Our crop-trial group looks for virus disease and stem rot in potatoes on foot, and often finds them late.
We need a small battery-driven plant health inspection rover that runs between the ridges at night and photographs the lowest leaves from the side and slightly from below.

1. Quantity is 5 a year, at a middle price. We are a small prototype workshop and cannot pay for moulds or dies.
2. It must fit the furrow: at most 300 mm wide, 700 mm long and 420 mm high. One person carries it, so at most 5 kg.
3. The floor is loose soil. With a 20 mm clod under one wheel, the other three must stay down. Leave 60 mm under the belly between the axles.
4. It must reach 1.2 m/s on firm level ground, climb a 15° soil bank steadily, not tip on a 15° side slope, and turn round on a 2 m headland.
5. It runs for one hour on a charge. Our chargers take 7.4 V and 14.8 V lithium packs. Packs are changed without removing the cover.
6. Leaves hang 150 to 400 mm from the lens, which may sit at most 300 mm above the ground.
7. Each leaf needs a white-light picture and a fluorescence picture (excited at 460 nm, read at 650 to 750 nm) that overlay. Far red light at 730 nm is needed too. Each light flashes for 1 s in 10, in air up to 35 °C.
8. Every picture carries its position, with distance counted in steps of 50 mm or less.
9. An outside stop button must bear a 100 N blow and cut drive and lamps without losing pictures. With power cut on a 15° bank, the rover may creep, but at no more than 0.3 m/s.
10. It works in dew, grit and wet soil, but not in rain.
11. Tyres, batteries and other wear parts must come from ordinary trade stock.

The designer's answer:

**What the furrow asks**

I size the drive for the full 5 kg, which is 49 N. On a 15° bank, with soil resistance taken as 0.15 of the load, the tyres must push 49 × (0.26 + 0.145) = 19.8 N without a pause. The other hard case is a wheel wedged between clods while the motor stalls. The camera looks sideways, so the body must stay upright and the batteries must balance the camera.

**One motor for four wheels**

Four small geared motors would save the shafts. But with the same total power, two gripping wheels would push only 10 N, and the slope alone takes 12.7 N. One motor with locked axles sends all its torque to whichever wheels grip. The price is that the tyres scrub in turns.

Skid steering would save the knuckles. Turning 49 N on a 355 mm wheelbase at a friction of 0.8 takes up to 7 N m, or 35 N a side on a 200 mm track. That is more than the whole drive gives continuously, so the front wheels steer.

A 540 motor gives 0.03 N m continuously and 0.12 N m at stall, and runs at 11,000 rpm unloaded. The gears are 56:14, 52:20 and 30:8, which makes 39:1. At 90% efficiency the gearbox gives 0.28 N m. At the wheels that is 0.28 × 3.75 = 1.05 N m before the bevels' losses, or 19.8 N at the 53 mm tyre radius. Half the ratio would double the speed and fail on the bank.

A slipper clutch set to 0.42 N m limits the gearbox output to 1.1 N m and a wedged wheel to 4.1 N m. That puts 327 N on the bevel pinion's teeth, 348 N with the separating force. The teeth overhang a bearing span of 11 mm by 6.9 mm, so the inner bearing sees about 566 N. The pinions therefore run in 5 × 16 mm bearings rated at 670 N. The 5 mm wheel shafts reach about 270 N/mm² in shear at their pin holes, so they are hardened stainless steel 420.

**Keeping wheels down and bevels up**

The rear axle is live, on two printed trailing arms and two aluminium upper links. Independent rear wheels would need two more jointed shafts. In front I do the opposite: the bevel housing is fixed to the frame, 12 mm above the wheel centres, and each wheel hangs on two wishbones. The front drum then clears the ground by 45 mm, where a live axle's would clear it by 33 mm, and it meets the clods first.

The rear axle rolls 7°, which is 210 × sin 7° = 26 mm between its wheels. Springs of 0.7 N/mm behind and 1.2 N/mm in front carry 11 and 14 N each. As set, a wheel has only about 5 mm of bump, most of it against a rubber stop, but 14 mm of droop. Threaded collars raise the body for rougher soil.

Turning both front wheels on the spot takes about 0.8 × 12.3 N × 0.03 m = 0.3 N m each. Through a 24 mm horn and 32 mm arms, the servo sees 0.45 N m. It gives 0.67 N m continuously and 2 N m at its peak. There is no servo saver, so the knuckles and their bearings must bear the stall.

**Two pictures that overlay**

Two cameras with fixed filters would be simpler. With 44 mm bodies side by side, they would see a leaf at 150 mm from angles 16° apart. One camera with a filter changer keeps a single viewpoint. Its axis points right and 6° up.

Two white and two blue 30 W lamps surround the lens, with four far red beads between them. A lamp turns about 20 W into heat for 1 s in 10. On a 15 K/W pin heat sink that is a rise of 30 K, or 65 °C in 35 °C air. Cut-outs between the pins open at 70 °C. The lamp bracket is ASA, which bears 85 °C.

**Shell, deck and frame**

A nylon tub, two towers and 2 mm aluminium rails form the frame. A flat 2 mm deck on top carries the boards, packs and camera stand. Both packs stand on the left, against the camera's weight.

A one-piece shell formed over a mould would have no joints, but a mould is ruled out. The shell is printed in three sections with 1.8 mm walls, bolted through inner flanges. A window on each side is 126 × 143 mm: the right one is for the camera, the left one for the packs.

**Shapes that need no tooling**

- The shell, tub, towers, housings, suspension arms and rims are sintered in PA12, which needs no supports. Bearing seats, dowel holes and hinges are machined afterwards, so each seat has a straight way in for the cutter.
- The camera stand and battery trays are printed in PETG on flat feet.
- Rails, deck and motor plate are laser-cut and stay flat.
- The small steel gears are turned, hobbed and case-hardened. The large spur gear is acetal.
- Motor, servo, shocks, jointed drive shafts, bevels, bearings, tyres and most electronics are bought. The control board is our own.

**Wires and the stop button**

The 7.4 V pack feeds drive, servo and computer; the 14.8 V pack feeds the lamps. Cables pass the deck through two grommets. An eye on the front tower keeps the servo's lead off the turning centre shaft. No two sockets on the control board are alike.

One contact of the stop button drops the drive relays, and one of these shorts the motor as a brake. The other contact breaks the lamp supply. The computer stays on. The button sits on a flat seat backed by two ribs in the tail.

**Assembly and access**

The gearbox goes into the tub first, then the side rails, rear axle, front end, rear rails and rear tower. The deck, camera head and wheels follow. The shell comes last: four tapered pegs find the deck, and four screws enter from below. To lift it off, its one plug is first parted through the left window.

**Against the brief**

- **Width:** met. It is 255 mm over the rear tyres and about 262 mm over the front ones at full lock.
- **Length and height:** met, at 601 and 378 mm.
- **Mass:** met by estimate, at 4.2 kg.
- **Belly clearance:** met under the tub, at 71 mm, and over 65 mm at full bump. Missed under the trailing arms, which slope down from there to about 44 mm at the rear axle. The rear axle drum clears 33 mm and the front ball screws about 31 mm. Before release the arms' rear mounts must rise by 20 mm, which gives 44 + 20 = 64 mm, less the tyres' sag under load, still to be measured; the upper links then sit closer to them, so their places and loads have to be worked out again.
- **20 mm clod:** met by travel: the rear axle's 26 mm and the front wheels' 5 + 14 = 19 mm add up to 45 mm of twist. Grip is to be tested.
- **Speed:** met by calculation, about 1.5 m/s on firm level ground.
- **Bank:** met by calculation. At 4.2 kg it needs 16.6 N of the 19.8 N. Bevels and joints usually lose about a tenth, which leaves 17.8 N, enough for about 4.5 kg. Real soil is to be tested.
- **Side slope:** to be tested. With the centre of mass estimated at 160 mm, it tips near 29°.
- **Headland:** to be tested. The geometry gives a 0.64 m radius and a circle of about 1.7 m, but locked axles widen it.
- **One hour:** to be tested. The 5 Ah pack allows a mean of 5 A, and the electronics can take 2.7 A of it. Steady climbing will not last an hour: if the drive's mean exceeds the 2.3 A left, it needs a larger pack. The white and blue lamps take 2 × 6 A × 0.1 = 1.2 A from their 2.2 Ah pack, which is enough.
- **Chargers and pack change:** met. The 138 mm drive pack must be tilted to pass the window.
- **Lens height:** met, at 273 mm. Focus and lighting from 150 to 400 mm are to be tested.
- **Overlay, lights and heat:** one viewpoint and all three lights are provided; the overlay and the sink temperature are to be tested.
- **Position:** distance steps are met, at 34 mm. Satellite reception under leaves is to be tested.
- **Stop button:** the cut-off is met; the 100 N blow is to be tested.
- **Creep:** met by calculation. The slope puts 0.0145 N m on the shorted motor, 12% of its stall torque, so it creeps at about 0.2 m/s. Nothing holds it still.
- **Dew and grit:** to be tested. The ball bearings are sealed, but the ball joints and windows are open; if grit gets in, they need boots and covers. Dew would settle on bare boards, so all four must get a protective lacquer before they are fitted, with their sockets, header pins and screw terminals masked.
- **Wear parts:** met for tyres, batteries, bearings and shocks; missed for the gearbox's gears, which are cut to order. Before release the gearbox must be laid out anew for catalogue gears that keep the drive at 39:1 or slightly more, with their teeth checked against the clutch's torque; its case can grow by only 3 mm toward the deck.
- **Tooling:** met; no piece that we make needs a mould or die of its own.
- **Price:** not costed; parts and work must be priced for five a year before release.

The clearance between tyres and shell is small: about 1 mm is expected in front at a 3 g bump, still to be tested. The bought crawler tyres may also clog in wet clay. If they rub, the shell's edge must be cut back; if they clog, a more open tread is needed.

The model does not yet include the three changes called for above: it still has the low rear mounts on the trailing arms, with the upper links placed to suit, the gearbox with gears cut to order, and boards without lacquer.

design.py (build123d, millimetres) builds the pieces and their assembly, and ends with product, the parts list, where each made piece names the folder of its shop programs. Its other words: bodies: what moves as one, the first standing still; joins: how the copies of a body hold; joints: a tree, each at 0 in the pose drawn; loops: pins that close a linkage; couples: gears, screws, belts and cables; rolls: how it runs on the floor; springs: their two ends; cables: drawn only; order: each copy with the way it comes from, and how far; show: about six seconds of the product at work; along: threaded on before the wire is fixed; bends: pressed aside as the other moves; yearly: how many are made in a year; spec: the ratings, loads, sizes and flows of such a product; drives: what moves each axis; tools: tool points with their payload. Part 1 of 5:

FILE: design.py
"""Plant health inspection rover: a printed shell with a fluorescence camera on a four-wheel-drive crawler chassis."""

import math
from collections import defaultdict
from contextlib import contextmanager

from build123d import *


# ---------------------------------------------------------------- stance
WHEELBASE = 355
REAR_TRACK, FRONT_TRACK = 210, 185
TYRE_D, TYRE_W, TYRE_SHOULDER = 106, 45, 12
RAKE = 6  # frame and shell stand nose up
BODY = Pos(21, 0, 117) * Rot(0, -RAKE, 0)  # body sizes count from the rear lower edge of the centre arch

# ---------------------------------------------------------------- shell
SHELL_HALF, SHOULDER, WALL = 100, 138, 1.8  # half width, height of the upright sides
ARCH_L = 196
WINDOW_X, WINDOW_Z = (42, 168), (75, 218)
FLANGE_W, FLANGE_T = 12, 3  # inner flanges that join the sections
FLANGE_SCREWS = (50, 130)  # degrees round the crown
FLANGE_LOW_Z = 60  # the lowest screw of each side
TAIL_BACK = ((-166, 0), (-148, 115), (-82, 238))  # arc of the dome's middle line, from its hem to its crown
TAIL_FULLNESS = (5, 2.2)  # in plan it is half a superellipse: the exponent at the hem, and at the crown
TAIL_SIDE_ROWS, TAIL_CROWN_ROWS, TAIL_CROWN_END = 6, 7, 86  # its level sections: up the upright sides, and round the crown to so many degrees
TAIL_RIBS, TAIL_RIB_DEPTH = 104, 0.3
SKIRT = -39  # lower edge of the nose
NOSE_ROWS = (  # x, half width, top of the upright side, crown
    (232, 100, 138, 238), (258, 100, 110, 229), (285, 100, 64, 214), (315, 99, 4, 191), (344, 94, -30, 164),
    (371, 83, -36, 132), (393, 68, -37, 96), (410, 52, -37, 57), (420, 38, -37, 24), (427, 23, -37, -8))
NOSE_RIBS, NOSE_RIB_DEPTH = 120, 0.55
NOSE_CUT = ((238, 0), (268, -13), (290, SKIRT))  # arc from the arch's edge down to the skirt

SHELL_LUGS, LUG_Y, LUG_T = ((3, 36, 31.5, 21), (169, 193, 174.5, 183)), 88, 8  # from x, to x, screw's x, peg's x; they stand on the deck
PEG_D, PEG_TIP, PEG_L, PEG_PLAY, PEG_SLOT = 7, 2, 7, 0.6, 1.5  # tapered pegs find the deck before the screws do; the front holes are slotted
STOP_AT, STOP_PAD, STOP_RIB = (45, 160), 30, (3, 10)  # y and z of the stop button in the tail, and the two ribs that take its blow

# ---------------------------------------------------------------- wheels
BEAD_D, RIM_LIP_D, RIM_BORE, RIM_W, RIM_LIP = 48, 53, 45, 40, 1.6  # 1.9 inch bead
SPOKES, SPOKE_BACK, SPOKE_BLEND = 5, (8.5, 13), 0.8  # the spokes' backs, at the hub and at the barrel: so deep, they bear a wedged wheel's 4.1 N m
# Between two spokes, and in a spoke's fork: the window's point, a radius and half angle on its flank, its half angle at the barrel, the blend in its point
SPOKE_WINDOWS = ((4.5, (13.5, 22.5), 18, 2.8), (9.5, (17, 6.3), 12, 0.4))
HUB_D, HUB_FACE, HUB_WEB = 18, 9, 4  # the hexagon's seat lies 9 outboard of the tyre's middle
HEX_AF, HEX_L = 12, 6  # 12 mm wheel hexagon
TREAD_PITCHES, TREAD_DEPTH = 26, 2.6  # staggered blocks
SIDE_BLOCKS, SIDE_GROOVE = (39, 42), (45.5, 46.5)  # long and short blocks in turn run down the sidewall to these radii; a groove parts them from the shoulder lugs
SIDEWALL_RING = (30.5, 19.9, 0.9)  # radius, from the middle, height: the rib that guards the rim
NUT_END, NUT_FLANGE = 19.5, (9.5, 0.8)  # where a wheel's shaft ends, from the tyre's middle; the wheel nut's flange

# ---------------------------------------------------------------- standard parts
SCREW_CLEAR, SCREW_PILOT, SCREW_HEAD = 3.2, 2.3, 6.2  # holes for 2.9 tapping screws in nylon
FILAMENT_PILOT, PRINT_PLAY = 2.5, 0.3  # PETG takes a wider pilot
M3_CLEAR, INSERT_D, INSERT_L = 3.4, 4, 4
SHAFT_D, JOURNAL_D, PIN_D, M4_PITCH = 5, 4.98, 2, 0.7  # bores are H7, and shafts slide in them
BEARING_D, BEARING_W, BEARING_LAND, LAND_H = 11, 5, 6.8, 0.5  # 685; a shoulder of 6.8 touches its inner ring only
# 625, 670 N static: a wedged axle puts 565 N on a bevel pinion's inner one; a stalled servo puts 540 N on a front wheel's
BIG_BEARING_D, BIG_BEARING_RING = 16, 8.5
SEAT_PLAY = 0.04  # seats are machined with room for retaining compound
DOWEL_D, DOWEL_L, DOWEL_HOLE, DOWEL_BOSS = 3, 10, 7, 7.6  # ISO 2338 m6 in H7
BORE_LEAD = 0.3
SPOOL_D, SPOOL_JOURNAL_D, SPOOL_BEARING_D, SPOOL_LAND = 10, 9.98, 19, 12.8  # 6800
BALL_D, BALL_W, EYE_D, EYE_W = 5.8, 8, 9.6, 4  # 5.8 mm pivot ball with a 3 mm bore
BALL_END_L, BALL_END_THREAD, BALL_END_ANGLE = 18, 9, 22  # the tie rods have angled ends
YOKE_D, YOKE_L, YOKE_HUB, YOKE_PIN = 11, 14, 7.5, 4  # universal joint: cross to hub end, hub, hub end to pin
SLIDER_L, SLIDER_AF, JOINT_RANGE = 72, 5, [-35, 35]
BONE_L, BONE_D, BONE_BALL, BONE_PIN, CV_RANGE = 46.5, 3.4, 6.6, (2.5, 11.6), [-50, 50]  # constant-velocity shaft: joint to ball, neck, ball, drive pin
CV_BALL, CV_BARREL, CV_PLAY = 7.7, 4, 0.06  # its captive end
CUP_D, CUP_L, DRIVE_CUP_Y = 12, 18.5, 25  # the slotted cups for its free end: from the ball to the pinion cup's hub end, and to the middle of the spool
BALL_RANGE = {"tilt": [-10, 10], "lean": [-10, 10], "turn": [-20, 20]}

# ---------------------------------------------------------------- gears
MODULE, BACKLASH, PINION_SHIFT = 0.6, 0.08, 0.3
PINION_Z, SPUR_Z, TOP_Z, IDLER_Z, OUTPUT_Z = 14, 56, 20, 28, 52  # 4:1, then 2.6:1
BEVEL_MODULE, BEVEL_PINION_Z, CROWN_Z, BEVEL_FACE, BEVEL_SHIFT = 1, 8, 30, 5, 0.4  # 3.75:1, so 39:1 in all
GEAR_ROOM, GEAR_FACE, GEAR_HUB_D, GEAR_PIN = 12.5, (0.5, 6.5), 11, 9  # along a shaft, from its first bearing
GEAR_GAP, CASE_WALL, CASE_END, HUB_FILLET, GEAR_FLOAT = 0.9, 2.4, 6.5, 0.6, 0.15  # each shoulder stands so far off its bearing

# ---------------------------------------------------------------- gearbox and motor
GEARBOX_AT = (152.5, 0, -23.5)  # output axis, at the rear bearing
TOP_ANGLE, MOTOR_ANGLE = 165, 235  # idler to top shaft, top shaft to motor
CASE_FOOT = (26, -19.5, -9)  # half width, underside, top
CASE_SCREWS, CASE_SINK = ((17, -13), (-17, -13), (13.5, 17.5), (-16, 39)), 2.6  # sunk, for the spur gear runs over one
CASE_DOWELS = ((-19.7, 7.2), (12.8, 27.5))
FOOT_SCREWS = [(x, z) for x in (-22, 22) for z in (-2, 8)]
BELL_L, PLATE_T, BELL_DOWEL_L = 15.5, 3, 24
# The slipper clutch is set to 0.42 N m, which is 1.1 N m at the output: a wheel that jams at speed gets none of the rotor's energy
SLIPPER_Z0, SLIPPER_D, SLIPPER_SLEEVE, SLIPPER_THREAD, SLIPPER_FLATS = 19.5, 24, 12, 10, 8.6
SLIPPER_STACK = {"flange": 1.5, "inner pad": 0.8, "spur": 5, "outer pad": 0.8, "plate": 1, "spring": 1, "nut": 2.8}
PINION_Z0, TOP_SHAFT_END = 20, 30
MAGNET_D, MAGNET_H, SENSOR_OFFSET, SENSOR_D, SENSOR_L = 4, 2, 3.5, 5, 4.5  # odometer: a magnet on the top shaft's end, poles across
MOTOR_D, MOTOR_L, MOTOR_SHAFT, MOTOR_SHAFT_L, MOTOR_BOSS, MOTOR_HOLES = 35.8, 50, 3.175, 15, 13, 25  # 540 motor face
PINION_L, PINION_SCREW, PINION_BORE, MOTOR_FLAT = 12.5, 2.75, 3.2, 1.3  # toothed from end to end; an M3 set screw bears on the flat

# ---------------------------------------------------------------- axles
AXLE_CASE_R, AXLE_CASE_HALF, AXLE_ROOM_R, AXLE_ROOM_HALF = 19.5, 21.5, 17.2, 12.5
TUBE_D, TUBE_BORE, TUBE_END_D = 14, 6.5, 16
PINION_SEATS, NOSE_D, NOSE_LIP, SPACER_BORE = (17, 28), 22, 1.5, 13  # the bevel pinion's two bearings, from the axle's middle, in one bore
MESH_SHIM = 0.3  # behind each pinion and on both sides of each crown wheel; thicker or thinner ones set the bevels' mesh
SEAT_RELIEF, COVER_PLAY = 2, 0.05  # a split seat's run-out for its cutter; a cover's play between its cheeks
REAR_FLOAT, KNUCKLE_FLOAT = 0.7, 0.3  # a housing's end stands so far back from the hub on its shaft
CROWN_SEAT, CROWN_PIN = 4, 9.5
COVER_SCREWS, COVER_DOWELS, COVER_GRIP = [(y, z) for y in (-17.3, 17.3) for z in (-13.5, 13.5)], ((-7.5, -15), (-7.5, 15)), 5
REAR_TILT = 20  # the rear pinion points up at the gearbox
FRONT_RISE, FRONT_TILT = 12, 54  # the front bevels are fixed to the frame, above the wheels' centres, and their pinion points up into the nose
MOUNT_WALL, MOUNT_HALF, MOUNT_SCREWS, MOUNT_BOSS = (20, 25), 15, (33, 14), 7.5  # the front housing's nose lies in a wall of the tower: along and across its pinion
MOUNT_HOOD = (11, 20.3, 23.3)  # it ties the upper hinges together: from, underside, top
CENTRE_JOINT, HANGER_D, HANGER_L, HANGER_FLOAT = 254, 17, 7, 1  # a centre shaft passes the motor, to a bearing in the tower and a joint at this x

# ---------------------------------------------------------------- front suspension and steering: two wishbones a side, behind the tyre and the skirt
HINGE_Y, KINGPIN_Y, KNUCKLE_HALF, KNUCKLE_ROOM = 27, 70, 12.5, 8.3  # the inner wheel bearing goes in through the joint's room
KNUCKLE_W, KNUCKLE_HUB_D, KNUCKLE_BOSS = 25, 21, 10
BULKHEAD, BULKHEAD_Y = ((-20, -9), (20, -9), (20, 10), (12.5, 22), (12.5, 34), (3, 47), (-8, 52), (-28, 52), (-28, 20), (-20, 4)), (22.5, 31.5)
HINGES = {"lower": (-1, 40, 30), "upper": (1, 25, 15.5)}  # below or above the drive shaft, its shoulder screw's length, the gap between its ears
HINGE_D, HINGE_HOLE, HINGE_THREAD, HINGE_BOSS, HINGE_PLAY, HINGE_ROOM = 4, 4.1, 7, 8, 0.5, 0.8
WISHBONE_KINK, WISHBONE_RANGE, KNUCKLE_TILT = 23, [-21, 7], [-21, 21]  # its eye is level at half travel
WISHBONE_WINDOWS = {"lower": ((-2.5, -13), (2.5, -13), (8, -33), (-8, -33)), "upper": ((-4.1, -8), (4.1, -8), (4.1, -23), (-4.1, -23))}  # the shock stands in the upper one
WISHBONE_RIDGE = ((0, 5), (-8, 5))  # the upper one is deepest at its window: y and z from the shock's bolt
FRONT_SHOCK, FRONT_SHOCK_LEAN = 29, 8  # from the upper hinge; inward
# The steering bears the servo's stall with a wheel held in a rut: each arm runs on as a web to its knuckle's upper ball
STEER_BALL, STEER_ARM_T, STEER_BOSS = (32, -6.5, 32), 7, 10  # ahead of the wheel's joint, outboard, above; the ball is bolted through its arm
STEER_ARM_PLAN = ((0, -5), (12.5, -8), (22, -11.5), (32, -11.5), (32, -1.5), (24, -1.5), (15, 1.5), (12.5, 9), (0, 9))  # its knee clears rim and tyre
STEER_ARM_SIDE = ((0, 0), (18, 0), (27.5, 16), (27.5, 21), (32, 21), (32, 28), (25, 28), (11, 11.5), (0, 11.5))  # the web passes under the wishbone
SERVO_AT, SERVO_SHELF, HORN_L, HORN_T, HORN_BALLS = (358, 0, -26), 7, 24, 4, 11  # in the body; standard servo, 40 x 20, holes 49.5 x 10, output down
SERVO_RANGE, KNUCKLE_RANGE = [-40, 40], [-35, 35]  # the horn points back; at its end points the inner wheel steers 31 and the outer 27 degrees
TIE_ROD_RANGE = {"tilt": [-18, 18], "lean": [-18, 18], "turn": [-55, 55]}
SERVO_CASE, SERVO_AXIS, SERVO_HOLES, SERVO_EAR_T, SERVO_SPLINE_TOP = (40.4, 20), 10.1, (49.5, 10), 2.5, 15.4

# ---------------------------------------------------------------- rear suspension and shocks: each link's ball on the frame, and on its axle
TRAILING_ARM = (88, 43, -50), (16, 43, -9)
REAR_UPPER = (80, 37, -31), (7, 13, 28)
ARM_DEPTH, ARM_W, ARM_POCKETS, ARM_RING_D = 13, 9, 11, 8
ARM_EYE_D, ARM_SHOULDER, ARM_SHOULDER_D = 12.4, 0.8, 7  # each eye is bored from outboard, down to a shoulder for its bearing's ring
ARM_POCKET_ENDS, ARM_SPARE_HOLE = (30, 15), 21  # from the frame's ball, and from the axle's
LINK_D, LINK_THREAD, RELIEF_D, RELIEF_W = 6, 4, 3, 1.4
LUG_D, CHEEK, THREAD_CHEEK, FORK_PLAY, FORK_LEAD = 11, 3, 9, 0.2, 0.6
SHOCK_L, SHOCK_D, SHOCK_PITCH, SHOCK_GLAND, SPRING_SEAT = 80, 12, 1, (24, 33), 14  # eye to eye as loaded
SHOCK_ROD_D, SHOCK_PISTON, SPRING_SPIGOT = 3, (61, 64), 2
# A rubber ring on each shock's rod ends the bump before a tyre can reach the shell, and a sleeve under its piston ends the droop
SHOCK_STROKE, STOP_RING_D = {"rear": [-4, 14], "front": [-3.5, 9]}, 8
BUMP_FREE = 1.5  # the shock closes so far before it meets the rubber, which is squeezed over the rest of the stroke
SPRING_OD, SPRING_WIRE, SPRING_FITTED = 16, 1.25, 46.5
SPRING_COILS = {"rear": 11, "front": 6.5}  # 0.7 and 1.2 N/mm
SPRING_FREE = {"rear": 62.5, "front": 58}  # 11.3 and 13.7 N, which is what each shock carries; still pressed at full droop
COLLAR_D, COLLAR_L, COLLAR_TURNS = 18, 7, 14
COLLAR_CORD, COLLAR_GROOVE = 1.5, (14.4, 2)  # an O-ring 12 x 1.5 inside each collar is squeezed 20% on to the shock's thread, and keeps the setting
REAR_SHOCK, REAR_SHOCK_LEAN = (18, 72, 0), (5, 10)  # close to the wheel, where it holds the high body upright; inward, and back from the tilted axle's upright
REAR_SWING, AXLE_ROLL = [-2.5, 8], 7  # what the shocks' stroke allows the trailing arms and the axle
COLLAR_THREAD = (SPRING_SEAT + SPRING_FITTED - COLLAR_TURNS * SHOCK_PITCH, 71)  # the collars set the ride height

# ---------------------------------------------------------------- frame
FRAME_HALF, SHEET = 50, 2
SIDE_RAIL = ((70, -11), (131, -12.5), (173, -25), (190, -36), (203, -42), (255, -48), (266, -39), (277, -39), (281, -33), (271, -21),
             (251, -38.5), (200, -31.5), (197, -19), (185, -17), (183, 26), (171, 26), (173, -14.5), (133, -2), (96, 12), (70, 12))
REAR_RAIL = ((-9, -24), (96, -11), (96, 12), (70, 12), (-10, -2))
RAIL_SLOT, REAR_RAIL_HOLES = (233, -41), ((-1.5, -13.5), (43, -9))
UPRIGHT_SCREWS, REAR_TOWER_SCREW, FRONT_TOWER_SCREWS = ((85, -5), (85, 6)), (17, -11), ((178, 20), (273, -29))
TUB_FLOOR = ((90, -52), (213, -45.5), (213, -43), (90, -43))
TUB_LIP = ((90, -50), (200, -45), (200, -36), (90, -42))
TUB_UPRIGHT = ((84, -53), (97, -51), (98, -43), (88, -24), (91, -14), (91, 28), (79, 28), (79, -14), (72, -24), (72, -35), (82, -44))
TUB_BUTTRESS = ((87, -49), (101, -49), (101, -42.5), (94, -37), (94, -25.5), (87, -25.5))  # behind the links' forks
REAR_TOWER = ((24, -17), (24, 28), (-61, 28), (-57, 7), (-10, 10), (10, -3), (10, -17))
FRONT_TOWER = ((171, 13), (171, 28), (292, 28), (314, 12), (314, -5), (284, -5), (279, -10), (279, -34),
               (268, -35), (248, -20), (248, -6), (238, 13))
TOWER_CHEEK = ((284, 0), (314, 0), (378, -28.5), (378, -35.5), (320, -35.5), (317, -50), (299, -50), (290, -40), (284, -25))  # it carries the servo and a bulkhead
TOWER_T, TOWER_CHEEK_T, TOWER_BEAMS = 8, 5, (((247, 259), (12, 22)), ((304, 314), (-5, 12)))  # the beams' x and z
REAR_BEAM = ((-59, -50), ((35, 16), (45, 7), (70, 5), (70, 15), (50, 28)))  # it carries the shocks: x from and to, and half of its (y, z) corners
TUB_SPARE_HOLES, TUB_SCREW = ((81, -23.5), (82, -38.5)), (205, -37)
TUB_EAR_AT, TUB_EAR_T = (85, 63), 6  # the deck is screwed on from below here, where the head stands over it

# ---------------------------------------------------------------- deck and what stands on it
DECK_Z, EDGE_BREAK = 28, 0.3
DECK_TOP = DECK_Z + SHEET
DECK_HALF = ((-76, 52), (6, 52), (14, 95), (191, 95), (191, 85), (248, 85), (256, 52), (288, 52))
DECK_SCREWS = [(x, s * y) for x, y in ((-52, 40), (17, 40), (195, 46), (272, 46)) for s in (-1, 1)]
DECK_NUTS, CLINCH_D, CLINCH_SHANK, CLINCH_BODY = [(TUB_EAR_AT[0], s * TUB_EAR_AT[1]) for s in (-1, 1)], 4.2, 0.9, (6.3, 1.5)  # self-clinching, M3
DECK_WINDOWS = ((-32, 0, 56, 62), (111, 41, 116, 16), (231, 0, 34, 54), (98, -80, 80, 16), (108, 80, 96, 14),
                (222, -69, 36, 18), (97, -29, 36, 24))  # middle, length, width
SWITCH_AT = (226, 69)  # main switch, worked from below
GROMMETS, GROMMET_HOLE = ((37, 6), (160, 6)), 18
STAND_SCREWS = [(x, y) for x in (70, 124) for y in (-42, -16)]
MAST_AT, MAST_TOP, MAST_D, MAST_SCREWS = 272, 176, 18, 14
STANDOFF_L, STANDOFF_D, BOARD_T = 8, 4.2, 1.6  # self-clinching, M2.5
CONTROL_AT, CONTROL_SIZE, CONTROL_HOLES = (-32, 0), (80, 100), (72, 92)
SOCKETS = {"pack": (32, 29), "controller": (23.8, 23.4), "supply": (33.5, 10), "serial": (33, -3), "receiver": (33, -16), "flash": (33, -32.5),
           "throttle": (21, 4.5), "servo": (21, -8.5), "odometer": (21, -21), "stop": (-26, -40), "switch": (-33.5, 37), "brake": (-16, -39)}  # on the control board
POWER_PITCH, POWER_HOLE = 7.2, 3  # the XT60's poles; the speed controller's lead is soldered into two such holes
COMPUTER_AT, COMPUTER_HOLES = (231, 0), (49, 58)  # Raspberry Pi hole pattern, M2.5
CARD, CARD_PROUD = (11, 15, 1), 2.5  # its microSD card, under its left edge, with 23 of free deck before it
DRIVERS_AT, DRIVER_SIZE, DRIVER_HOLES = ((34, -46), (162, -46)), (40, 60), (33, 53)
DRIVE_PACK, DRIVE_PACK_AT = (138, 25, 47), (111, 41)  # both packs stand against the head's weight, and lift out through the left window
FLASH_PACK, FLASH_PACK_AT = (105, 34, 33), (104.5, 76)
TRAY_FLOOR, TRAY_WALL, TRAY_H, TRAY_EAR, STRAP_W, STRAP_T = 5, 2, 14, 8, 20, 1.5
TRAY_EAR_Y = {DRIVE_PACK: -5, FLASH_PACK: 9}  # under the deck, their screws' heads lie inboard and outboard of the front tower's wall
RECEIVER_AT, FUSE_AT, FLASH_PLUG_AT = (98, 5), (193, -2), (187, 63)
FLASH_PLUG, FLASH_FUSE = (22, 10.2, 5.2), (12, 30, 22)
# The shell's socket snaps into a panel on the head stand, above the packs; its plug is pulled straight toward the left window
SHELL_PLUG_AT, PLUG_PANEL, PLUG_PANEL_T = (52, -9, 98), 20, 2
SHELL_SOCKET_W, SHELL_SOCKET_Z, SHELL_PLUG_Z, SHELL_PITCH, SOCKET_EAR = 10.8, (-15, 9), (1, 20), 4.2, 0.7  # along z, from the panel's face
ESC_AT, ESC_PLUG_AT, BRAKE_RELAY_AT, BRAKE_RELAY = (125, -24, -43), (138, -43, -43), (122, 27, -43), (32, 27, 20)

# ---------------------------------------------------------------- main switch, a 2-pole rocker
SWITCH_L = 31  # rim length, in front of the panel
SWITCH_W = 25  # rim width
SWITCH_RIM = 2.2  # rim thickness
SWITCH_CUT_L = 28.5  # cut-out length
SWITCH_CUT_W = 22  # cut-out width
SWITCH_PANEL_MIN = 0.8  # thinnest panel
SWITCH_PANEL_MAX = 3  # thickest panel
SWITCH_DEPTH = 17  # body depth behind the panel's front, without the tabs
SWITCH_TILT = 8  # tilt of the rocker to either side
SWITCH_TAB_W = 6.3  # width of the push-on tabs
SWITCH_TAB_L = 9  # length of the tabs
SWITCH_TABS = [[0, -5.5], [0, 5.5], [10, -5.5], [10, 5.5]]  # tabs' places, x and y

# ---------------------------------------------------------------- imaging head
HEAD_AT, HEAD_TILT, HEAD_ROLL = (98, -55, 144), 6, 7
LED_RADIUS, LED_SPLAY, PAD_H = 50, 9, 15
BRACKET_T, BRACKET_WAIST, LOBE_RADIUS, LOBE_D, LENS_HOLE = 5, 47, 54, 56, 37
BEAD_RADIUS, BEAD_POST, BRACKET_SCREW_RADIUS, BRACKET_SINK = 31, 12, 41, 1.4
BEAD_SPACER, BEAD_SINK = (6, 10), 2  # aluminium, which takes up a bead's heat
PAD_D, PAD_TAPER, PAD_EAR, PAD_VENT = 42, 12, 8, 34  # each sink is screwed to two ears of a round pedestal, through which air rises to its pins
LED_W, LED_L, LED_HOLES, LED_FACE, LED_T = 38, 52, 34, 21, 4  # 20 to 100 W chip-on-board format, holes on a 34 mm square
LED_NOTCH, LED_NOTCH_DEPTH, LED_ROWS = 5.5, 1.2, {"White": 8, "Blue": 4}  # the frame's sunk corners; rows of chips
SINK_W, SINK_H, SINK_BASE, SINK_SLOTS, SINK_SLOT, SINK_PITCH = 39, 13, 3, 8, 2.5, 3.8  # its fins are cut across into pins
SINK_THREAD, SINK_TAP_DRILL, SINK_TAPPED = 2.5, 2.05, 6  # M2.5 from both ends
# A lamp loses 20 W for 1 s in 10, so its sink, 15 K/W, runs at 65 C in 35 C air. A cut-out between its pins puts the lamps out at 70 C, and the ASA bracket bears 85
CUT_OUT, CUT_OUT_AT = (13.5, 2.4, 5.4), (-2, 2.5 * SINK_PITCH)  # its x counts away from the lens
SINK_GRIP = 4  # how much bracket its screws pass through
STAND_T, STAND_W, STAND_FOOT, STAND_RIB = 6, 76, 8, 3
SHELF, BEAD_DRIVER_AT = ((26, 62), (-47, -22), (122, 126)), (39.5, -32.5)
LED_COLOURS = ("White", "Blue", "Blue", "White")
LENS_D, LENS_FRONT, C_MOUNT = 41, 22, 25.4  # C mount, 1 inch x 32
LENS_BARREL_D, HOOD_L, HOOD_POINT = 34, 8, 24  # the hood is pushed on once the lens is in, its point upward
CAMERA, CAMERA_HOLES = (44, 44, 34), 34
# The camera's own changer slides one of two equal glasses before the sensor: infrared cut for the white flash, 650 to 750 nm for the blue and far red
FILTER, FILTER_DEPTH, FILTER_TRAVEL = (26, 14, 1), 9, 13
SENSOR_DEPTH = 17.53 + 0.34  # the C mount's 17.53 in air, and what 1 of glass adds

# ================================================================ modelling aids
ADD, CUT, KEEP = Mode.ADD, Mode.SUBTRACT, Mode.INTERSECT
UP = (Align.CENTER, Align.CENTER, Align.MIN)
X, Y, Z = Vector(1, 0, 0), Vector(0, 1, 0), Vector(0, 0, 1)
SIDES = (-1, 1)  # right, left


def polar(radius, degrees, centre=(0, 0)):
    return centre[0] + radius * math.cos(math.radians(degrees)), centre[1] + radius * math.sin(math.radians(degrees))


def aim(at, z_dir, x_dir=None):
    """A place whose z points along z_dir, and whose x lies as near x_dir as it can."""
    z_dir = Vector(z_dir).normalized()
    x_dir = Vector(x_dir or (Y if abs(z_dir.X) > 0.9 else X))
    return Location(Plane(Vector(at), x_dir - z_dir * x_dir.dot(z_dir), z_dir))


def point(place, *at):
    return (place * Pos(*at)).position


def way(place, direction):
    return point(place, direction) - place.position


def block(xs, ys, zs, mode=ADD, radius=0, along=Axis.Z):
    """A box between two x, two y and two z, with its edges along one axis rounded."""
    box = Solid.make_box(*(abs(b - a) for a, b in (xs, ys, zs)), Plane((min(xs), min(ys), min(zs))))
    add(box.fillet(radius, box.edges().filter_by(along)) if radius else box, mode=mode)


def barrel(start, direction, length, diameter, mode=ADD):
    """A boss, or with CUT a hole."""
    with Locations(aim(start, direction)):
        Cylinder(diameter / 2, length, align=UP, mode=mode)


def outline(plane, corners, radius=0):
    with BuildSketch(plane) as sketch:
        turn = sum(a[0] * b[1] - b[0] * a[1] for a, b in zip(corners, [*corners[1:], corners[0]]))
        Polygon(*(corners if turn > 0 else corners[::-1]), align=None)
        if radius:
            fillet(sketch.vertices(), radius)
    return sketch.sketch


def side_plane(y):
    """Sketch plane for a side view: its x and y are the piece's x and z. It extrudes toward -y."""
    return Plane.XZ.offset(-y)


def spin(profile, mode=ADD):
    """Revolves (radius, z) corners about z."""
    revolve(outline(Plane.XZ, profile), Axis.Z, mode=mode)


# ================================================================ where the main groups lie
def between(teeth, other):
    return MODULE * (teeth + other) / 2


def tip_radius(teeth, shift=0.0):
    return MODULE * (teeth / 2 + 1 + shift)


def sided(at, s):
    return Vector(at[0], s * at[1], at[2])


REAR_AXLE = Pos(0, 0, TYRE_D / 2) * Rot(0, -REAR_TILT, 0)
FRONT_AXLE = Pos(WHEELBASE, 0, TYRE_D / 2) * Rot(0, -RAKE, 0)  # square with the frame, whose rake is the caster
FRONT_BEVELS = FRONT_AXLE * Pos(0, 0, FRONT_RISE) * Rot(0, 0, 180) * Rot(0, -FRONT_TILT, 0)
PINION_END = PINION_SEATS[1] + BEARING_W  # the drive shaft's yoke starts here
REAR_TUBE_END = REAR_TRACK / 2 + HUB_FACE - HEX_L - REAR_FLOAT
KNUCKLE_FACE = FRONT_TRACK / 2 + HUB_FACE - HEX_L - KINGPIN_Y - KNUCKLE_FLOAT
# Seats that a housing shares with its cover: the mouth's y and z, which way it leads, the bearing's diameter, the depth to the shoulder
SPOOL_SEATS = [(s * AXLE_ROOM_HALF, 0, s, SPOOL_BEARING_D, BEARING_W + MESH_SHIM) for s in SIDES]
BALL_Z = KNUCKLE_HALF + BALL_W / 2  # a knuckle's two balls, from its wheel's axis
WISHBONE_L, WISHBONE_SLOPE = math.hypot(KINGPIN_Y - HINGE_Y, FRONT_RISE), math.degrees(math.atan2(FRONT_RISE, KINGPIN_Y - HINGE_Y))
WISHBONE_HINGE, WISHBONE_SHOCK = (polar(reach, 180 - WISHBONE_KINK) for reach in (WISHBONE_L, WISHBONE_L - FRONT_SHOCK))  # y and z from its eye
SERVO = BODY * aim(SERVO_AT, -Z, X)
HORN_FACE = SERVO_SPLINE_TOP - 2 + HORN_T
SERVO_EARS = [(SERVO_AXIS - SERVO_CASE[0] / 2 + a * SERVO_HOLES[0] / 2, b * SERVO_HOLES[1] / 2) for a in SIDES for b in SIDES]

GEARBOX = BODY * aim(GEARBOX_AT, X, Y)  # its z is the output shaft
IDLER_AT = (0, between(IDLER_Z, OUTPUT_Z))
TOP_AT = polar(between(IDLER_Z, TOP_Z), TOP_ANGLE, IDLER_AT)
MOTOR_AT = polar(between(PINION_Z, SPUR_Z), MOTOR_ANGLE, TOP_AT)
GEARBOX_SHAFTS = (((0, 0), OUTPUT_Z), (IDLER_AT, IDLER_Z), (TOP_AT, TOP_Z))
BELL_SCREWS = (polar(22, 145, TOP_AT), polar(22, 25, TOP_AT), polar(21, 245, MOTOR_AT))
BELL_DOWELS = (polar(22, 50, TOP_AT), polar(20.5, 275, MOTOR_AT))  # they set the motor's mesh from the lid that holds the spur's bearing
MOTOR_SCREWS = [polar(s * MOTOR_HOLES / 2, MOTOR_ANGLE + 90, MOTOR_AT) for s in SIDES]
SENSOR_AT = polar(-SENSOR_OFFSET, MOTOR_ANGLE, TOP_AT)
SLIPPER = {name: SLIPPER_Z0 + sum(list(SLIPPER_STACK.values())[:k]) for k, name in enumerate([*SLIPPER_STACK, "end"])}  # where each layer starts
SLIPPER_PIN = SLIPPER["spur"] + SLIPPER_STACK["spur"] / 2  # under the spur, which keeps it in
CASE_FRONT = GEAR_ROOM + CASE_END
MOTOR_FACE = CASE_FRONT + BELL_L + PLATE_T

HEAD_PLANE = aim(HEAD_AT, way(Rot(-HEAD_TILT, 0, 0), -Y), X)  # in the body; its z is the optical axis
HEAD = HEAD_PLANE * Rot(0, 0, HEAD_ROLL)
PADS = [Pos(*polar(LED_RADIUS, a), PAD_H) * Location((0, 0, 0), (*polar(1, a + 90), 0), LED_SPLAY) for a in (45, 135, 225, 315)]
CUT_OUTS = [pad * Rot(0, 0, 180 * (pad.position.X < 0)) * Pos(CUT_OUT_AT[0], math.copysign(CUT_OUT_AT[1], pad.position.X), SINK_H - SINK_BASE - CUT_OUT[2])
            for pad in PADS]  # their leads leave along +x
SINK_GAPS = [(k - (SINK_SLOTS - 1) / 2) * SINK_PITCH for k in range(SINK_SLOTS)]
LED_SCREWS = [(a * LED_HOLES / 2, b * LED_HOLES / 2) for a in SIDES for b in SIDES]
SINK_SCREWS = [[(*(s * math.copysign(LED_HOLES / 2, v) for v in (pad.position.X, pad.position.Y)), -SINK_GRIP) for s in SIDES] for pad in PADS]
CAMERA_SCREWS = [(a * CAMERA_HOLES / 2, b * CAMERA_HOLES / 2) for a in SIDES for b in SIDES]
CAMERA_FACE = -BRACKET_T - STAND_T

TAIL_ARC = Edge.make_three_point_arc(*TAIL_BACK)


def tail_plan(z, inset=0.0):
    """Length, half width and exponent of the tail at one height, so far under its skin."""
    length = math.sqrt((TAIL_ARC.radius - inset) ** 2 - (z - TAIL_ARC.arc_center.Y) ** 2) - TAIL_ARC.arc_center.X
    half = math.sqrt((SHELL_HALF - inset) ** 2 - max(z - SHOULDER, 0) ** 2)
    return length, half, TAIL_FULLNESS[0] + (TAIL_FULLNESS[1] - TAIL_FULLNESS[0]) * z / (SHOULDER + SHELL_HALF)


def on_tail(y, z):
    length, half, power = tail_plan(z)
    return Vector(-length * (1 - abs(y / half) ** power) ** (1 / power), y, z)


def tail_place(y, z):
    """A place on the tail's skin, whose z points outward."""
    return aim(on_tail(y, z), (on_tail(y, z + 1) - on_tail(y, z - 1)).cross(on_tail(y + 1, z) - on_tail(y - 1, z)), Y)


STOP = tail_place(*STOP_AT) * Pos(0, 0, 1)  # in the body


def pivots(link, s):
    """A rear link's two balls: z is the screw, head outboard, and x points along the link."""
    a, b = point(BODY, sided(link[0], s)), point(REAR_AXLE, sided(link[1], s))
    screw = (b - a).cross(Z)
    screw *= math.copysign(1, screw.Y * s)
    return aim(a, screw, b - a), aim(b, screw, a - b)


def knuckle_ball(level, s):
    return FRONT_AXLE * Pos(0, s * KINGPIN_Y, HINGES[level][0] * BALL_Z)


def wishbone_place(level, s):
    """Its eye: y points outboard."""
    return knuckle_ball(level, s) * Rot(0, 0, 90 - 90 * s) * Rot(WISHBONE_KINK - WISHBONE_SLOPE, 0, 0)


def hinge_place(level, s):
    """The middle of a wishbone's hinge: z points forward."""
    return FRONT_AXLE * aim((0, s * HINGE_Y, FRONT_RISE + HINGES[level][0] * BALL_Z), X, Y)


def drive_cup_place(s):
    return FRONT_AXLE * aim((0, s * DRIVE_CUP_Y, FRONT_RISE), s * Y, X)


def tie_rod_pivots(s):
    """Its balls under the servo's horn and on the knuckle's arm."""
    a, b = point(SERVO, -HORN_L, -s * HORN_BALLS / 2, HORN_FACE + BALL_W / 2), point(FRONT_AXLE, sided(STEER_BALL, s) + Y * s * KINGPIN_Y)
    return aim(a, way(SERVO, Z), b - a), aim(b, way(SERVO, -Z), a - b)


def ball_in_cup(joint_at, cup):
    """Where a constant-velocity shaft from joint_at ends, on the axis of a cup that opens along its z."""
    start = point(cup.inverse(), joint_at)
    return point(cup, 0, 0, start.Z - math.sqrt(BONE_L ** 2 - start.X ** 2 - start.Y ** 2))


def shock_place(end, s):
    """A shock's lower ball: z runs up the shock, and x along its screws, toward their heads."""
    if end == "rear":
        return REAR_AXLE * Pos(sided(REAR_SHOCK, s)) * Rot(0, -REAR_SHOCK_LEAN[1], 0) * Rot(s * REAR_SHOCK_LEAN[0], 0, 0)
    return Pos(point(wishbone_place("upper", s), 0, *WISHBONE_SHOCK)) * Rot(0, -RAKE, 0) * Rot(s * FRONT_SHOCK_LEAN, 0, 0)


def shock_ball(end, s, height):
    return shock_place(end, s) * aim((0, 0, height), X, Z)


def holes_of(size):
    return [(a * size[0] / 2, b * size[1] / 2) for a in SIDES for b in SIDES]


def on_deck(at, height=0.0, turn=0):
    return Pos(*at, DECK_TOP + height) * Rot(0, 0, turn)


BOARDS = [(CONTROL_AT, CONTROL_HOLES), (COMPUTER_AT, COMPUTER_HOLES), *((at, DRIVER_HOLES) for at in DRIVERS_AT)]
SHELL_PLUG = aim(SHELL_PLUG_AT, Y, -X)  # in the body
SWITCH = aim((*SWITCH_AT, DECK_Z), -Z, X)  # in the body
TRAYS = ((DRIVE_PACK, on_deck(DRIVE_PACK_AT)), (FLASH_PACK, on_deck(FLASH_PACK_AT)))


def tray_screws(pack):
    return [(s * (pack[0] / 2 + TRAY_WALL + TRAY_EAR / 2 + 0.5), TRAY_EAR_Y[pack]) for s in SIDES]


# ================================================================ shell
def arch(x, inset=0.0, bottom=0.0):
    """The shell's cross-section: upright sides under a half round."""
    half = SHELL_HALF - inset
    with BuildSketch(Plane.YZ.offset(x)) as section:
        with BuildLine():
            Polyline((-half, SHOULDER), (-half, bottom), (half, bottom), (half, SHOULDER))
            ThreePointArc((half, SHOULDER), (0, SHOULDER + half), (-half, SHOULDER))
        make_face()
    return section.sketch


def flange_screws():
    """(y, z) of the screws in each joint of the shell."""
    radius = SHELL_HALF - FLANGE_W / 2 - 1
    return [polar(radius, a, (0, SHOULDER)) for a in FLANGE_SCREWS] + [(s * radius, FLANGE_LOW_Z) for s in SIDES]


def flange(x, thickness, hole):
    """An inner flange from x on, with its screw holes."""
    with BuildPart() as rim:
        extrude(arch(x, WALL / 2), thickness, dir=X)
        extrude(arch(x, FLANGE_W + 1, -1), thickness, dir=X, mode=CUT)
        for y, z in flange_screws():
            barrel((x, y, z), X, thickness, hole, CUT)
    return rim.part


def make_centre_arch():
    with BuildPart() as shell:
        extrude(arch(0), ARCH_L, dir=X)
        extrude(arch(0, WALL, -1), ARCH_L, dir=X, mode=CUT)
        block(WINDOW_X, (-SHELL_HALF - 1, SHELL_HALF + 1), WINDOW_Z, CUT)  # a window on each side
        add(flange(0, FLANGE_T, M3_CLEAR))
        add(flange(ARCH_L - FLANGE_T, FLANGE_T, M3_CLEAR))
        for start, end, screw, peg in SHELL_LUGS:
            for s in SIDES:
                block((start, end), (s * (LUG_Y - 6), s * (SHELL_HALF - WALL / 2)), (DECK_TOP, DECK_TOP + LUG_T))
                barrel((screw, s * LUG_Y, DECK_TOP), Z, LUG_T, INSERT_D, CUT)
                barrel((peg, s * LUG_Y, DECK_Z), Z, SHEET, PEG_D)
                with Locations(aim((peg, s * LUG_Y, DECK_Z), -Z)):
                    Cone(PEG_D / 2, PEG_TIP / 2, PEG_L - SHEET, align=UP)
    return shell.part


def spaced(fine, count):
    """Evenly spaced points along a line of many, each with the normal to its left."""
    steps = [math.dist(a, b) for a, b in zip(fine, fine[1:])]
    points, k, run = [], 0, 0
    for i in range(count + 1):
        goal = sum(steps) * i / count
        while k < len(steps) - 1 and run + steps[k] < goal:
            run, k = run + steps[k], k + 1
        along = (Vector(fine[k + 1]) - Vector(fine[k])) / steps[k]
        points.append((Vector(fine[k]) + along * (goal - run), Vector(-along.Y, along.X)))
    return points


def tail_rows(inset, count):
    """The tail's level sections: each one's height, and its points from the left seam round to the right one."""
    heights = [SHOULDER * k / TAIL_SIDE_ROWS for k in range(TAIL_SIDE_ROWS)]
    heights += [SHOULDER + polar(SHELL_HALF - inset, TAIL_CROWN_END * k / TAIL_CROWN_ROWS)[1] for k in range(TAIL_CROWN_ROWS + 1)]
    rays = [polar(1, 90 + 180 * k / 600) for k in range(601)]
    for z in heights:
        length, half, power = tail_plan(z, inset)
        reach = [(abs(x) ** power + abs(y) ** power) ** (-1 / power) for x, y in rays]
        yield z, spaced([(length * x * r, half * y * r) for (x, y), r in zip(rays, reach)], count)


def make_tail_dome():
    outside, inside = [], []
    for z, row in tail_rows(0, 2 * TAIL_RIBS):
        depth = TAIL_RIB_DEPTH * (row[0][0].Y - row[TAIL_RIBS][0].X) / (SHELL_HALF - TAIL_BACK[0][0])  # the upright ribs fade toward the crown
        outside.append(Face(Wire.make_polygon([p + inward * (k % 2 * depth) + Z * z for k, (p, inward) in enumerate(row)])))
    for z, row in tail_rows(WALL + TAIL_RIB_DEPTH / 2, 40):
        points = [p + Z * z for p, _ in row]
        seam = [points[-1], points[-1] + X, points[0] + X, points[0]]
        inside.append(Face(Wire([Edge.make_spline(points, parameters=list(range(41))), *(Edge.make_line(a, b) for a, b in zip(seam, seam[1:]))])))
    with BuildPart() as room:
        loft(inside)
        with Locations(STOP):
            block(*[(-STOP_PAD / 2 - 1, STOP_PAD / 2 + 1)] * 2, (-3 * SHEET, 0), CUT)
            for s in SIDES:
                block((-2 * SHELL_HALF, 2 * SHELL_HALF), (s * (STOP_PAD / 2 - 1), s * (STOP_PAD / 2 - 1 + STOP_RIB[0])), (-STOP_RIB[1] - SHEET, 0), CUT)
    with BuildPart() as dome:
        loft(outside)
        add(room.part, mode=CUT)
        add(flange(-FLANGE_T, FLANGE_T, M3_CLEAR))
        with Locations(STOP):  # a flat seat for the 16 mm stop button
            barrel((0, 0, 0), -Z, 3 * SHEET, STOP_PAD)
            barrel((0, 0, -SHEET), -Z, 2 * SHEET, STOP_PAD - 6, CUT)
            barrel((0, 0, 0), -Z, SHEET, 16.1 + PRINT_PLAY, CUT)
    return dome.part


def nose_line(half, shoulder, crown, count):
    """Evenly spaced points of one row of the nose, from skirt to skirt, each with its inward normal."""
    turns = [math.pi * k / 600 for k in range(601)]
    return spaced([(half, SKIRT), *((half * math.cos(t), shoulder + (crown - shoulder) * math.sin(t)) for t in turns), (-half, SKIRT)], count)


def ribbed_row(x, half, shoulder, crown):
    depth = NOSE_RIB_DEPTH * (crown - SKIRT + half) / (SHOULDER - SKIRT + 2 * SHELL_HALF)  # the ribs fade toward the tip
    corners = [p + inward * (k % 2 * depth) for k, (p, inward) in enumerate(nose_line(half, shoulder, crown, 2 * NOSE_RIBS))]
    return Face(Wire.make_polygon([(x, p.X, p.Y) for p in corners]))


def inner_row(x, half, shoulder, crown, lean):
    """The nose's inside at one row; lean is how the skin falls toward the tip, at the side and at the crown."""
    side, top = ((WALL + NOSE_RIB_DEPTH / 2) * math.hypot(1, slope) for slope in lean)
    points = [Vector(x, p.X, p.Y) for p, _ in nose_line(half - side, shoulder, crown - top, 40)]
    foot = [points[-1], points[-1] - Z, points[0] - Z, points[0]]
    return Face(Wire([Edge.make_spline(points, parameters=list(range(41))), *(Edge.make_line(a, b) for a, b in zip(foot, foot[1:]))]))


def make_nose_dome():
    rows, last = NOSE_ROWS, len(NOSE_ROWS) - 1
    near = [(rows[max(k - 1, 0)], rows[min(k + 1, last)]) for k in range(last + 1)]
    leans = [[(b[i] - a[i]) / (b[0] - a[0]) for i in (1, 3)] for a, b in near]
    inside = [inner_row(*row, lean) for row, lean in zip(rows, leans)]
    with BuildPart() as room:
        loft(inside)
        extrude(inside[0], rows[0][0] - ARCH_L + 1, dir=-X)
        block((rows[last][0] - WALL, rows[last][0] + 1), (-SHELL_HALF, SHELL_HALF), (SKIRT - 2, SHOULDER), CUT)
    with BuildPart() as dome:
        loft([ribbed_row(*row) for row in rows])
        extrude(ribbed_row(*rows[0]), rows[0][0] - ARCH_L, dir=-X)
        add(room.part, mode=CUT)
        with BuildSketch(side_plane(0)):
            with BuildLine():
                ThreePointArc(*NOSE_CUT)
                Polyline(NOSE_CUT[2], (NOSE_CUT[2][0], SKIRT - 2), (ARCH_L - 1, SKIRT - 2), (ARCH_L - 1, 0), NOSE_CUT[0])
            make_face()
        extrude(amount=SHELL_HALF + 1, both=True, mode=CUT)
        add(flange(ARCH_L, FLANGE_T, M3_CLEAR))
    return dome.part


# ================================================================ wheels: axis z, outboard is +z, z = 0 in the tyre's middle
def spoke_window(tip, flank_at, foot, blend):
    """An opening in the rim's web, about +x."""
    bore = RIM_BORE / 2 - PRINT_PLAY
    with BuildSketch() as window:
        with BuildLine():
            for s in SIDES:
                ThreePointArc((tip, 0), polar(flank_at[0], s * flank_at[1]), polar(bore, s * foot))
            CenterArc((0, 0), bore, -foot, 2 * foot)
        make_face()
        fillet(window.vertices().sort_by(Axis.X)[1:], SPOKE_BLEND)
        fillet(window.vertices().sort_by(Axis.X)[0], blend)
    return window.sketch


def make_rim():
    half, bore, face = RIM_W / 2, RIM_BORE / 2, RIM_W / 2 - 2
    with BuildPart() as rim:
        spin([(0, SPOKE_BACK[0]), (HUB_D / 2, SPOKE_BACK[0]), (bore + 0.5, SPOKE_BACK[1]), (bore + 0.5, face), (7, face - 2), (0, face - 2)])  # the web is dished
        for window, turn in zip(SPOKE_WINDOWS, (180 / SPOKES, 0)):
            opening = spoke_window(*window)
            with BuildSketch():
                with PolarLocations(0, SPOKES, turn):
                    add(opening)
            extrude(amount=half, mode=CUT)
        lip = [(bore + 1, half), (RIM_LIP_D / 2, half), (RIM_LIP_D / 2, half - RIM_LIP), (BEAD_D / 2, half - RIM_LIP)]
        spin([(bore, half - 1), *lip, *((r, -z) for r, z in lip[::-1]), (bore, 1 - half)])
        spin([(0, HUB_FACE - HEX_L + 1), (HUB_D / 2, HUB_FACE - HEX_L + 1), (HUB_D / 2, HUB_FACE + 0.5), (7, HUB_FACE + HUB_WEB), (0, HUB_FACE + HUB_WEB)])
        with BuildSketch(Plane.XY.offset(HUB_FACE)):
            RegularPolygon((HEX_AF + PRINT_PLAY) / 2, 6, major_radius=False, rotation=30)
        extrude(amount=-HEX_L, mode=CUT)
        barrel((0, 0, HUB_FACE + HUB_WEB), Z, half, NUT_FLANGE[0] + 1, CUT)  # room for the nut and its socket
        barrel((0, 0, 0), Z, half, 4.4, CUT)
    return rim.part


def tyre_section(depth):
    """The tyre's cross-section from bead to bead, so deep under the tread's top."""
    r, w, bead = TYRE_D / 2 - depth, TYRE_W / 2 - depth / 3, RIM_W / 2 - RIM_LIP
    heel, widest, crown = (RIM_LIP_D / 2 + 0.3, bead), (r - TYRE_SHOULDER, w), (r, w - TYRE_SHOULDER)
    with BuildSketch(Plane.XZ) as section:
        with BuildLine():
            for s in SIDES:
                corner = TangentArc((crown[0], s * crown[1]), (widest[0], s * widest[1]), tangent=(0, s))
                TangentArc(corner @ 1, (heel[0], s * bead), tangent=corner % 1)
            Line(crown, (r, -crown[1]))
            Polyline(heel, (BEAD_D / 2, bead), (BEAD_D / 2, -bead), (heel[0], -bead))
        make_face()
    return section.sketch


def foam_section():
    half = [(BEAD_D / 2 - 1, 15), (30, 16), (37, 18.8), (44, 15.5), (TYRE_D / 2 - TREAD_DEPTH - 2, 8)]
    return outline(Plane.XZ, half + [(r, -z) for r, z in half[::-1]])

def make_tyre():
    pitch, top = 360 / TREAD_PITCHES, TYRE_D / 2
    rows = [row for k, root in enumerate(SIDE_BLOCKS) for row in (  # side block, shoulder lug, middle block: radii, from, to, stagger, share of a pitch
        (root, SIDE_GROOVE[0], 10.5, 30, k, 0.68), (SIDE_GROOVE[1], top + 1, 10.5, 30, k, 0.68), (top - 5, top + 1, 1, 8.5, k + 0.5, 0.62))]
    with BuildPart() as lugs:
        for s in SIDES:
            for root, tip, start, end, stagger, share in rows:
                face = tyre_section(0) & outline(Plane.XZ, [(root, s * start), (tip, s * start), (tip, s * end), (root, s * end)])
                revolve(face.rotate(Axis.Z, pitch * (stagger + (s + 1) / 4 - share / 2)), Axis.Z, pitch * share)
    with BuildPart() as tyre:
        revolve(tyre_section(TREAD_DEPTH), Axis.Z)
        with PolarLocations(0, TREAD_PITCHES // len(SIDE_BLOCKS)):
            add(lugs.part)
        radius, side, height = SIDEWALL_RING
        for s in SIDES:
            spin([(radius - 1.2, s * (side - 1.5)), (radius - 0.5, s * (side + height)), (radius + 0.5, s * (side + height)), (radius + 1.2, s * (side - 1.5))])
        revolve(foam_section(), Axis.Z, mode=CUT)
    return tyre.part


def make_tyre_foam():
    with BuildPart() as foam:
        revolve(foam_section(), Axis.Z)
        Cylinder(BEAD_D / 2, TYRE_W, mode=CUT)
    return foam.part


# ================================================================ gears and shafts, about z
def flank(pitch_radius, module, shift, backlash, count=6):
    """One flank of a 20 degree involute tooth: (radius, angle from the tooth's middle), root to tip."""
    pressure = math.radians(20)
    base, root, tip = pitch_radius * math.cos(pressure), pitch_radius - module * (1.25 - shift), pitch_radius + module * (1 + shift)
    half = (module * (math.pi / 2 + 2 * shift * math.tan(pressure)) - backlash) / (2 * pitch_radius) + math.tan(pressure) - pressure
    radii = [max(base, root) + (tip - max(base, root)) * k / (count - 1) for k in range(count)]
    points = [(r, half - math.tan(math.acos(base / r)) + math.acos(base / r)) for r in radii]
    return [(root, points[0][1])] * (root < base - 0.02) + points


def teeth(count, span, shift, module, backlash):
    """A toothed disc between two z, with a tooth on +x."""
    side = flank(module * count / 2, module, shift, backlash, 3)
    edges = []
    for k in range(count):
        up, down = ([polar(r, 360 * k / count + s * math.degrees(a)) for r, a in side] for s in SIDES)
        edges += [Edge.make_three_point_arc(*up[-3:]), Edge.make_line(up[-1], down[-1]), Edge.make_three_point_arc(*down[-3:])]
        edges += [Edge.make_line(*foot[:2]) for foot in (up, down) if len(side) > 3]
        edges.append(Edge.make_line(down[0], polar(side[0][0], 360 * (k + 1) / count - math.degrees(side[0][1]))))
    extrude(Pos(0, 0, span[0]) * Face(Wire(edges)), span[1] - span[0], dir=Z)


def bevel_tooth(count, mate, shift):
    """One straight bevel tooth on +x; the cone's apex is the origin."""
    cone, length = math.atan2(count, mate), BEVEL_MODULE * math.hypot(count, mate) / 2
    ray, across = Vector(math.sin(cone), 0, math.cos(cone)), Vector(math.cos(cone), 0, -math.sin(cone))
    back = BEVEL_MODULE * count / 2 / math.cos(cone)
    side = flank(back, BEVEL_MODULE, shift, 0.12, 4)
    side = [(side[0][0] - 0.3, side[0][1]), *side]
    heel = []
    for r, a in [(r, -a) for r, a in side] + side[::-1]:
        p = (ray * length + across * (r - back)).rotate(Axis.Z, math.degrees(a / math.cos(cone)))
        heel.append(p * (length / p.dot(ray)))
    return Solid.make_loft([Wire.make_polygon([p * f for p in heel]) for f in (1, 1 - BEVEL_FACE / length)], ruled=True)


def stepped(*steps, bore=0.0, chamfers=(0.3, 0.3)):
    """The (radius, z) outline of a turned piece from its (diameter, from, to) steps, with its two ends chamfered."""
    corners = [(d / 2, z) for d, start, end in steps for z in (start, end)]
    (r0, z0), (r1, z1), (c0, c1) = corners[0], corners[-1], chamfers
    first, last = ([(r0 - c0, z0), (r0, z0 + c0)] if c0 else corners[:1]), ([(r1, z1 - c1), (r1 - c1, z1)] if c1 else corners[-1:])
    return [(bore / 2, z0), *first, *corners[1:-1], *last, (bore / 2, z1)]


def pin_holes(*heights):
    for z in heights:
        barrel((-20, 0, z), X, 40, PIN_D, CUT)


def shaft_blank(tip, end):
    """A gear cut on its shaft, with a journal on each side."""
    return stepped((JOURNAL_D, -BEARING_W, GEAR_FLOAT), (BEARING_LAND, GEAR_FLOAT, GEAR_FACE[0]), (2 * tip, *GEAR_FACE),
                   (BEARING_LAND, GEAR_FACE[1], GEAR_ROOM - GEAR_FLOAT), (JOURNAL_D, GEAR_ROOM - GEAR_FLOAT, end))


def hub_blank(tip):
    """A gear with a hub, which is pinned to its shaft."""
    return stepped((BEARING_LAND, GEAR_FLOAT, GEAR_FACE[0]), (2 * tip, *GEAR_FACE), (GEAR_HUB_D, GEAR_FACE[1], GEAR_ROOM - LAND_H),
                   (BEARING_LAND, GEAR_ROOM - LAND_H, GEAR_ROOM - GEAR_FLOAT), bore=SHAFT_D, chamfers=(0, 0))


def lead_ins(start, end):
    """Chamfers both mouths of a shaft's bore."""
    for z, s in zip((end, start), SIDES):
        spin([(0, z), (SHAFT_D / 2 + BORE_LEAD, z), (0, z + s * (SHAFT_D / 2 + BORE_LEAD))], CUT)


def cut_teeth(count, span, shift, module, backlash):
    """Turns one step of the blank into teeth."""
    root = module * (count / 2 - 1.25 + shift)
    spin([(root - 0.1, span[0]), (root + 5, span[0]), (root + 5, span[1]), (root - 0.1, span[1])], CUT)
    teeth(count, span, shift, module, backlash)


SPOOL_END = AXLE_ROOM_HALF + MESH_SHIM + BEARING_W
PINION_TIP = tip_radius(PINION_Z, PINION_SHIFT)
OUTPUT_YOKES = (-CASE_END - 0.5, CASE_FRONT + 0.5)  # where the hubs of the rear drive shaft and of the centre shaft's joint start
HEX_Z, HEX_PIN = HUB_FACE - HEX_L, HUB_FACE - HEX_L / 2
STUB_START = KINGPIN_Y + YOKE_L - YOKE_HUB - FRONT_TRACK / 2
HALF_SHAFT_START = CROWN_SEAT - REAR_TRACK / 2
CENTRE_HUBS = (OUTPUT_YOKES[1] + 2 * YOKE_L, CENTRE_JOINT - GEARBOX_AT[0] - YOKE_L)  # on the centre shaft, along the output's axis
HANGER = GEARBOX * Pos(0, 0, CENTRE_HUBS[1] - HANGER_FLOAT - HANGER_L)  # the mouth of its bearing's seat
WHEEL_THREAD, WHEEL_THREAD_START = (4, HUB_FACE - 0.2, NUT_END), HUB_FACE + 2  # M4

PROFILES = {
    "motor pinion": stepped((2 * PINION_TIP, 0, PINION_L), bore=PINION_BORE, chamfers=(0, 0)),
    "spur gear": stepped((2 * tip_radius(SPUR_Z, -PINION_SHIFT), 0, SLIPPER_STACK["spur"]), bore=SLIPPER_SLEEVE, chamfers=(0, 0)),
    "top shaft": shaft_blank(tip_radius(TOP_Z), TOP_SHAFT_END),
    "idler": shaft_blank(tip_radius(IDLER_Z), GEAR_ROOM + BEARING_W),
    "output gear": hub_blank(tip_radius(OUTPUT_Z)),
    "output shaft": stepped((JOURNAL_D, OUTPUT_YOKES[0] - YOKE_HUB, OUTPUT_YOKES[1] + YOKE_HUB)),
    "spool": stepped((SPOOL_JOURNAL_D, -SPOOL_END, -AXLE_ROOM_HALF), (SPOOL_LAND, -AXLE_ROOM_HALF, CROWN_SEAT), (SPOOL_JOURNAL_D, CROWN_SEAT, SPOOL_END), bore=SHAFT_D),
    "half shaft": stepped((JOURNAL_D, HALF_SHAFT_START, WHEEL_THREAD[1]), WHEEL_THREAD, chamfers=(0.3, 0.5)),
    "stub axle": stepped((JOURNAL_D, STUB_START, WHEEL_THREAD[1]), WHEEL_THREAD, chamfers=(0.3, 0.5)),
    "centre shaft": stepped((JOURNAL_D, CENTRE_HUBS[0] - YOKE_HUB, CENTRE_HUBS[1] + YOKE_HUB)),
    "spring collar": stepped((COLLAR_D, 0, COLLAR_L), bore=SHOCK_D, chamfers=(0.4, 0.4)),
    "bearing spacer": stepped((BIG_BEARING_D - 0.1, 0, PINION_SEATS[1] - PINION_SEATS[0] - BEARING_W), bore=SPACER_BORE),
}
PINS = {  # cross holes along x
    "top shaft": (SLIPPER_PIN,), "output gear": (GEAR_PIN,),
    "output shaft": (OUTPUT_YOKES[0] - YOKE_PIN, GEAR_PIN, OUTPUT_YOKES[1] + YOKE_PIN),
    "spool": (-CROWN_PIN, CROWN_PIN),
    "half shaft": (CROWN_PIN - REAR_TRACK / 2, HEX_PIN), "stub axle": (STUB_START + YOKE_HUB - YOKE_PIN, HEX_PIN),
    "centre shaft": (CENTRE_HUBS[0] - YOKE_PIN, CENTRE_HUBS[1] + YOKE_PIN),
}
GEARS = {  # teeth, between which z, shift, module, backlash
    "motor pinion": (PINION_Z, (0, PINION_L), PINION_SHIFT, MODULE, BACKLASH),
    "spur gear": (SPUR_Z, (0, SLIPPER_STACK["spur"]), -PINION_SHIFT, MODULE, BACKLASH),
    **{name: (count, GEAR_FACE, 0, MODULE, BACKLASH) for name, count in (("top shaft", TOP_Z), ("idler", IDLER_Z), ("output gear", OUTPUT_Z))},
}
HUB_CORNERS = {  # (radius, z), rounded against cracks in the quench
    "top shaft": (BEARING_LAND / 2, GEAR_FACE[1]), "idler": (BEARING_LAND / 2, GEAR_FACE[1]), "output gear": (GEAR_HUB_D / 2, GEAR_FACE[1]),
}


def turned(name):
    """A piece from the tables above: its blank, its teeth, its bore and its cross holes."""
    with BuildPart() as piece:
        spin(PROFILES[name])
        if name in HUB_CORNERS:
            fillet(piece.edges().filter_by(GeomType.CIRCLE).sort_by(lambda e: math.dist((e.radius, e.arc_center.Z), HUB_CORNERS[name]))[0], HUB_FILLET)
        if name in GEARS:
            cut_teeth(*GEARS[name])
        if bore := PROFILES[name][0][0]:
            Cylinder(bore, 100, mode=CUT)
        if bore == SHAFT_D / 2:
            lead_ins(PROFILES[name][0][1], PROFILES[name][-1][1])
        pin_holes(*PINS.get(name, ()))
    return piece.part


def make_motor_pinion():
    with BuildPart() as pinion:
        add(turned("motor pinion"))
        barrel((0, 0, PINION_SCREW), X, 2 * PINION_TIP, 3, CUT)  # M3
    return pinion.part


def make_spur_gear():
    return turned("spur gear")
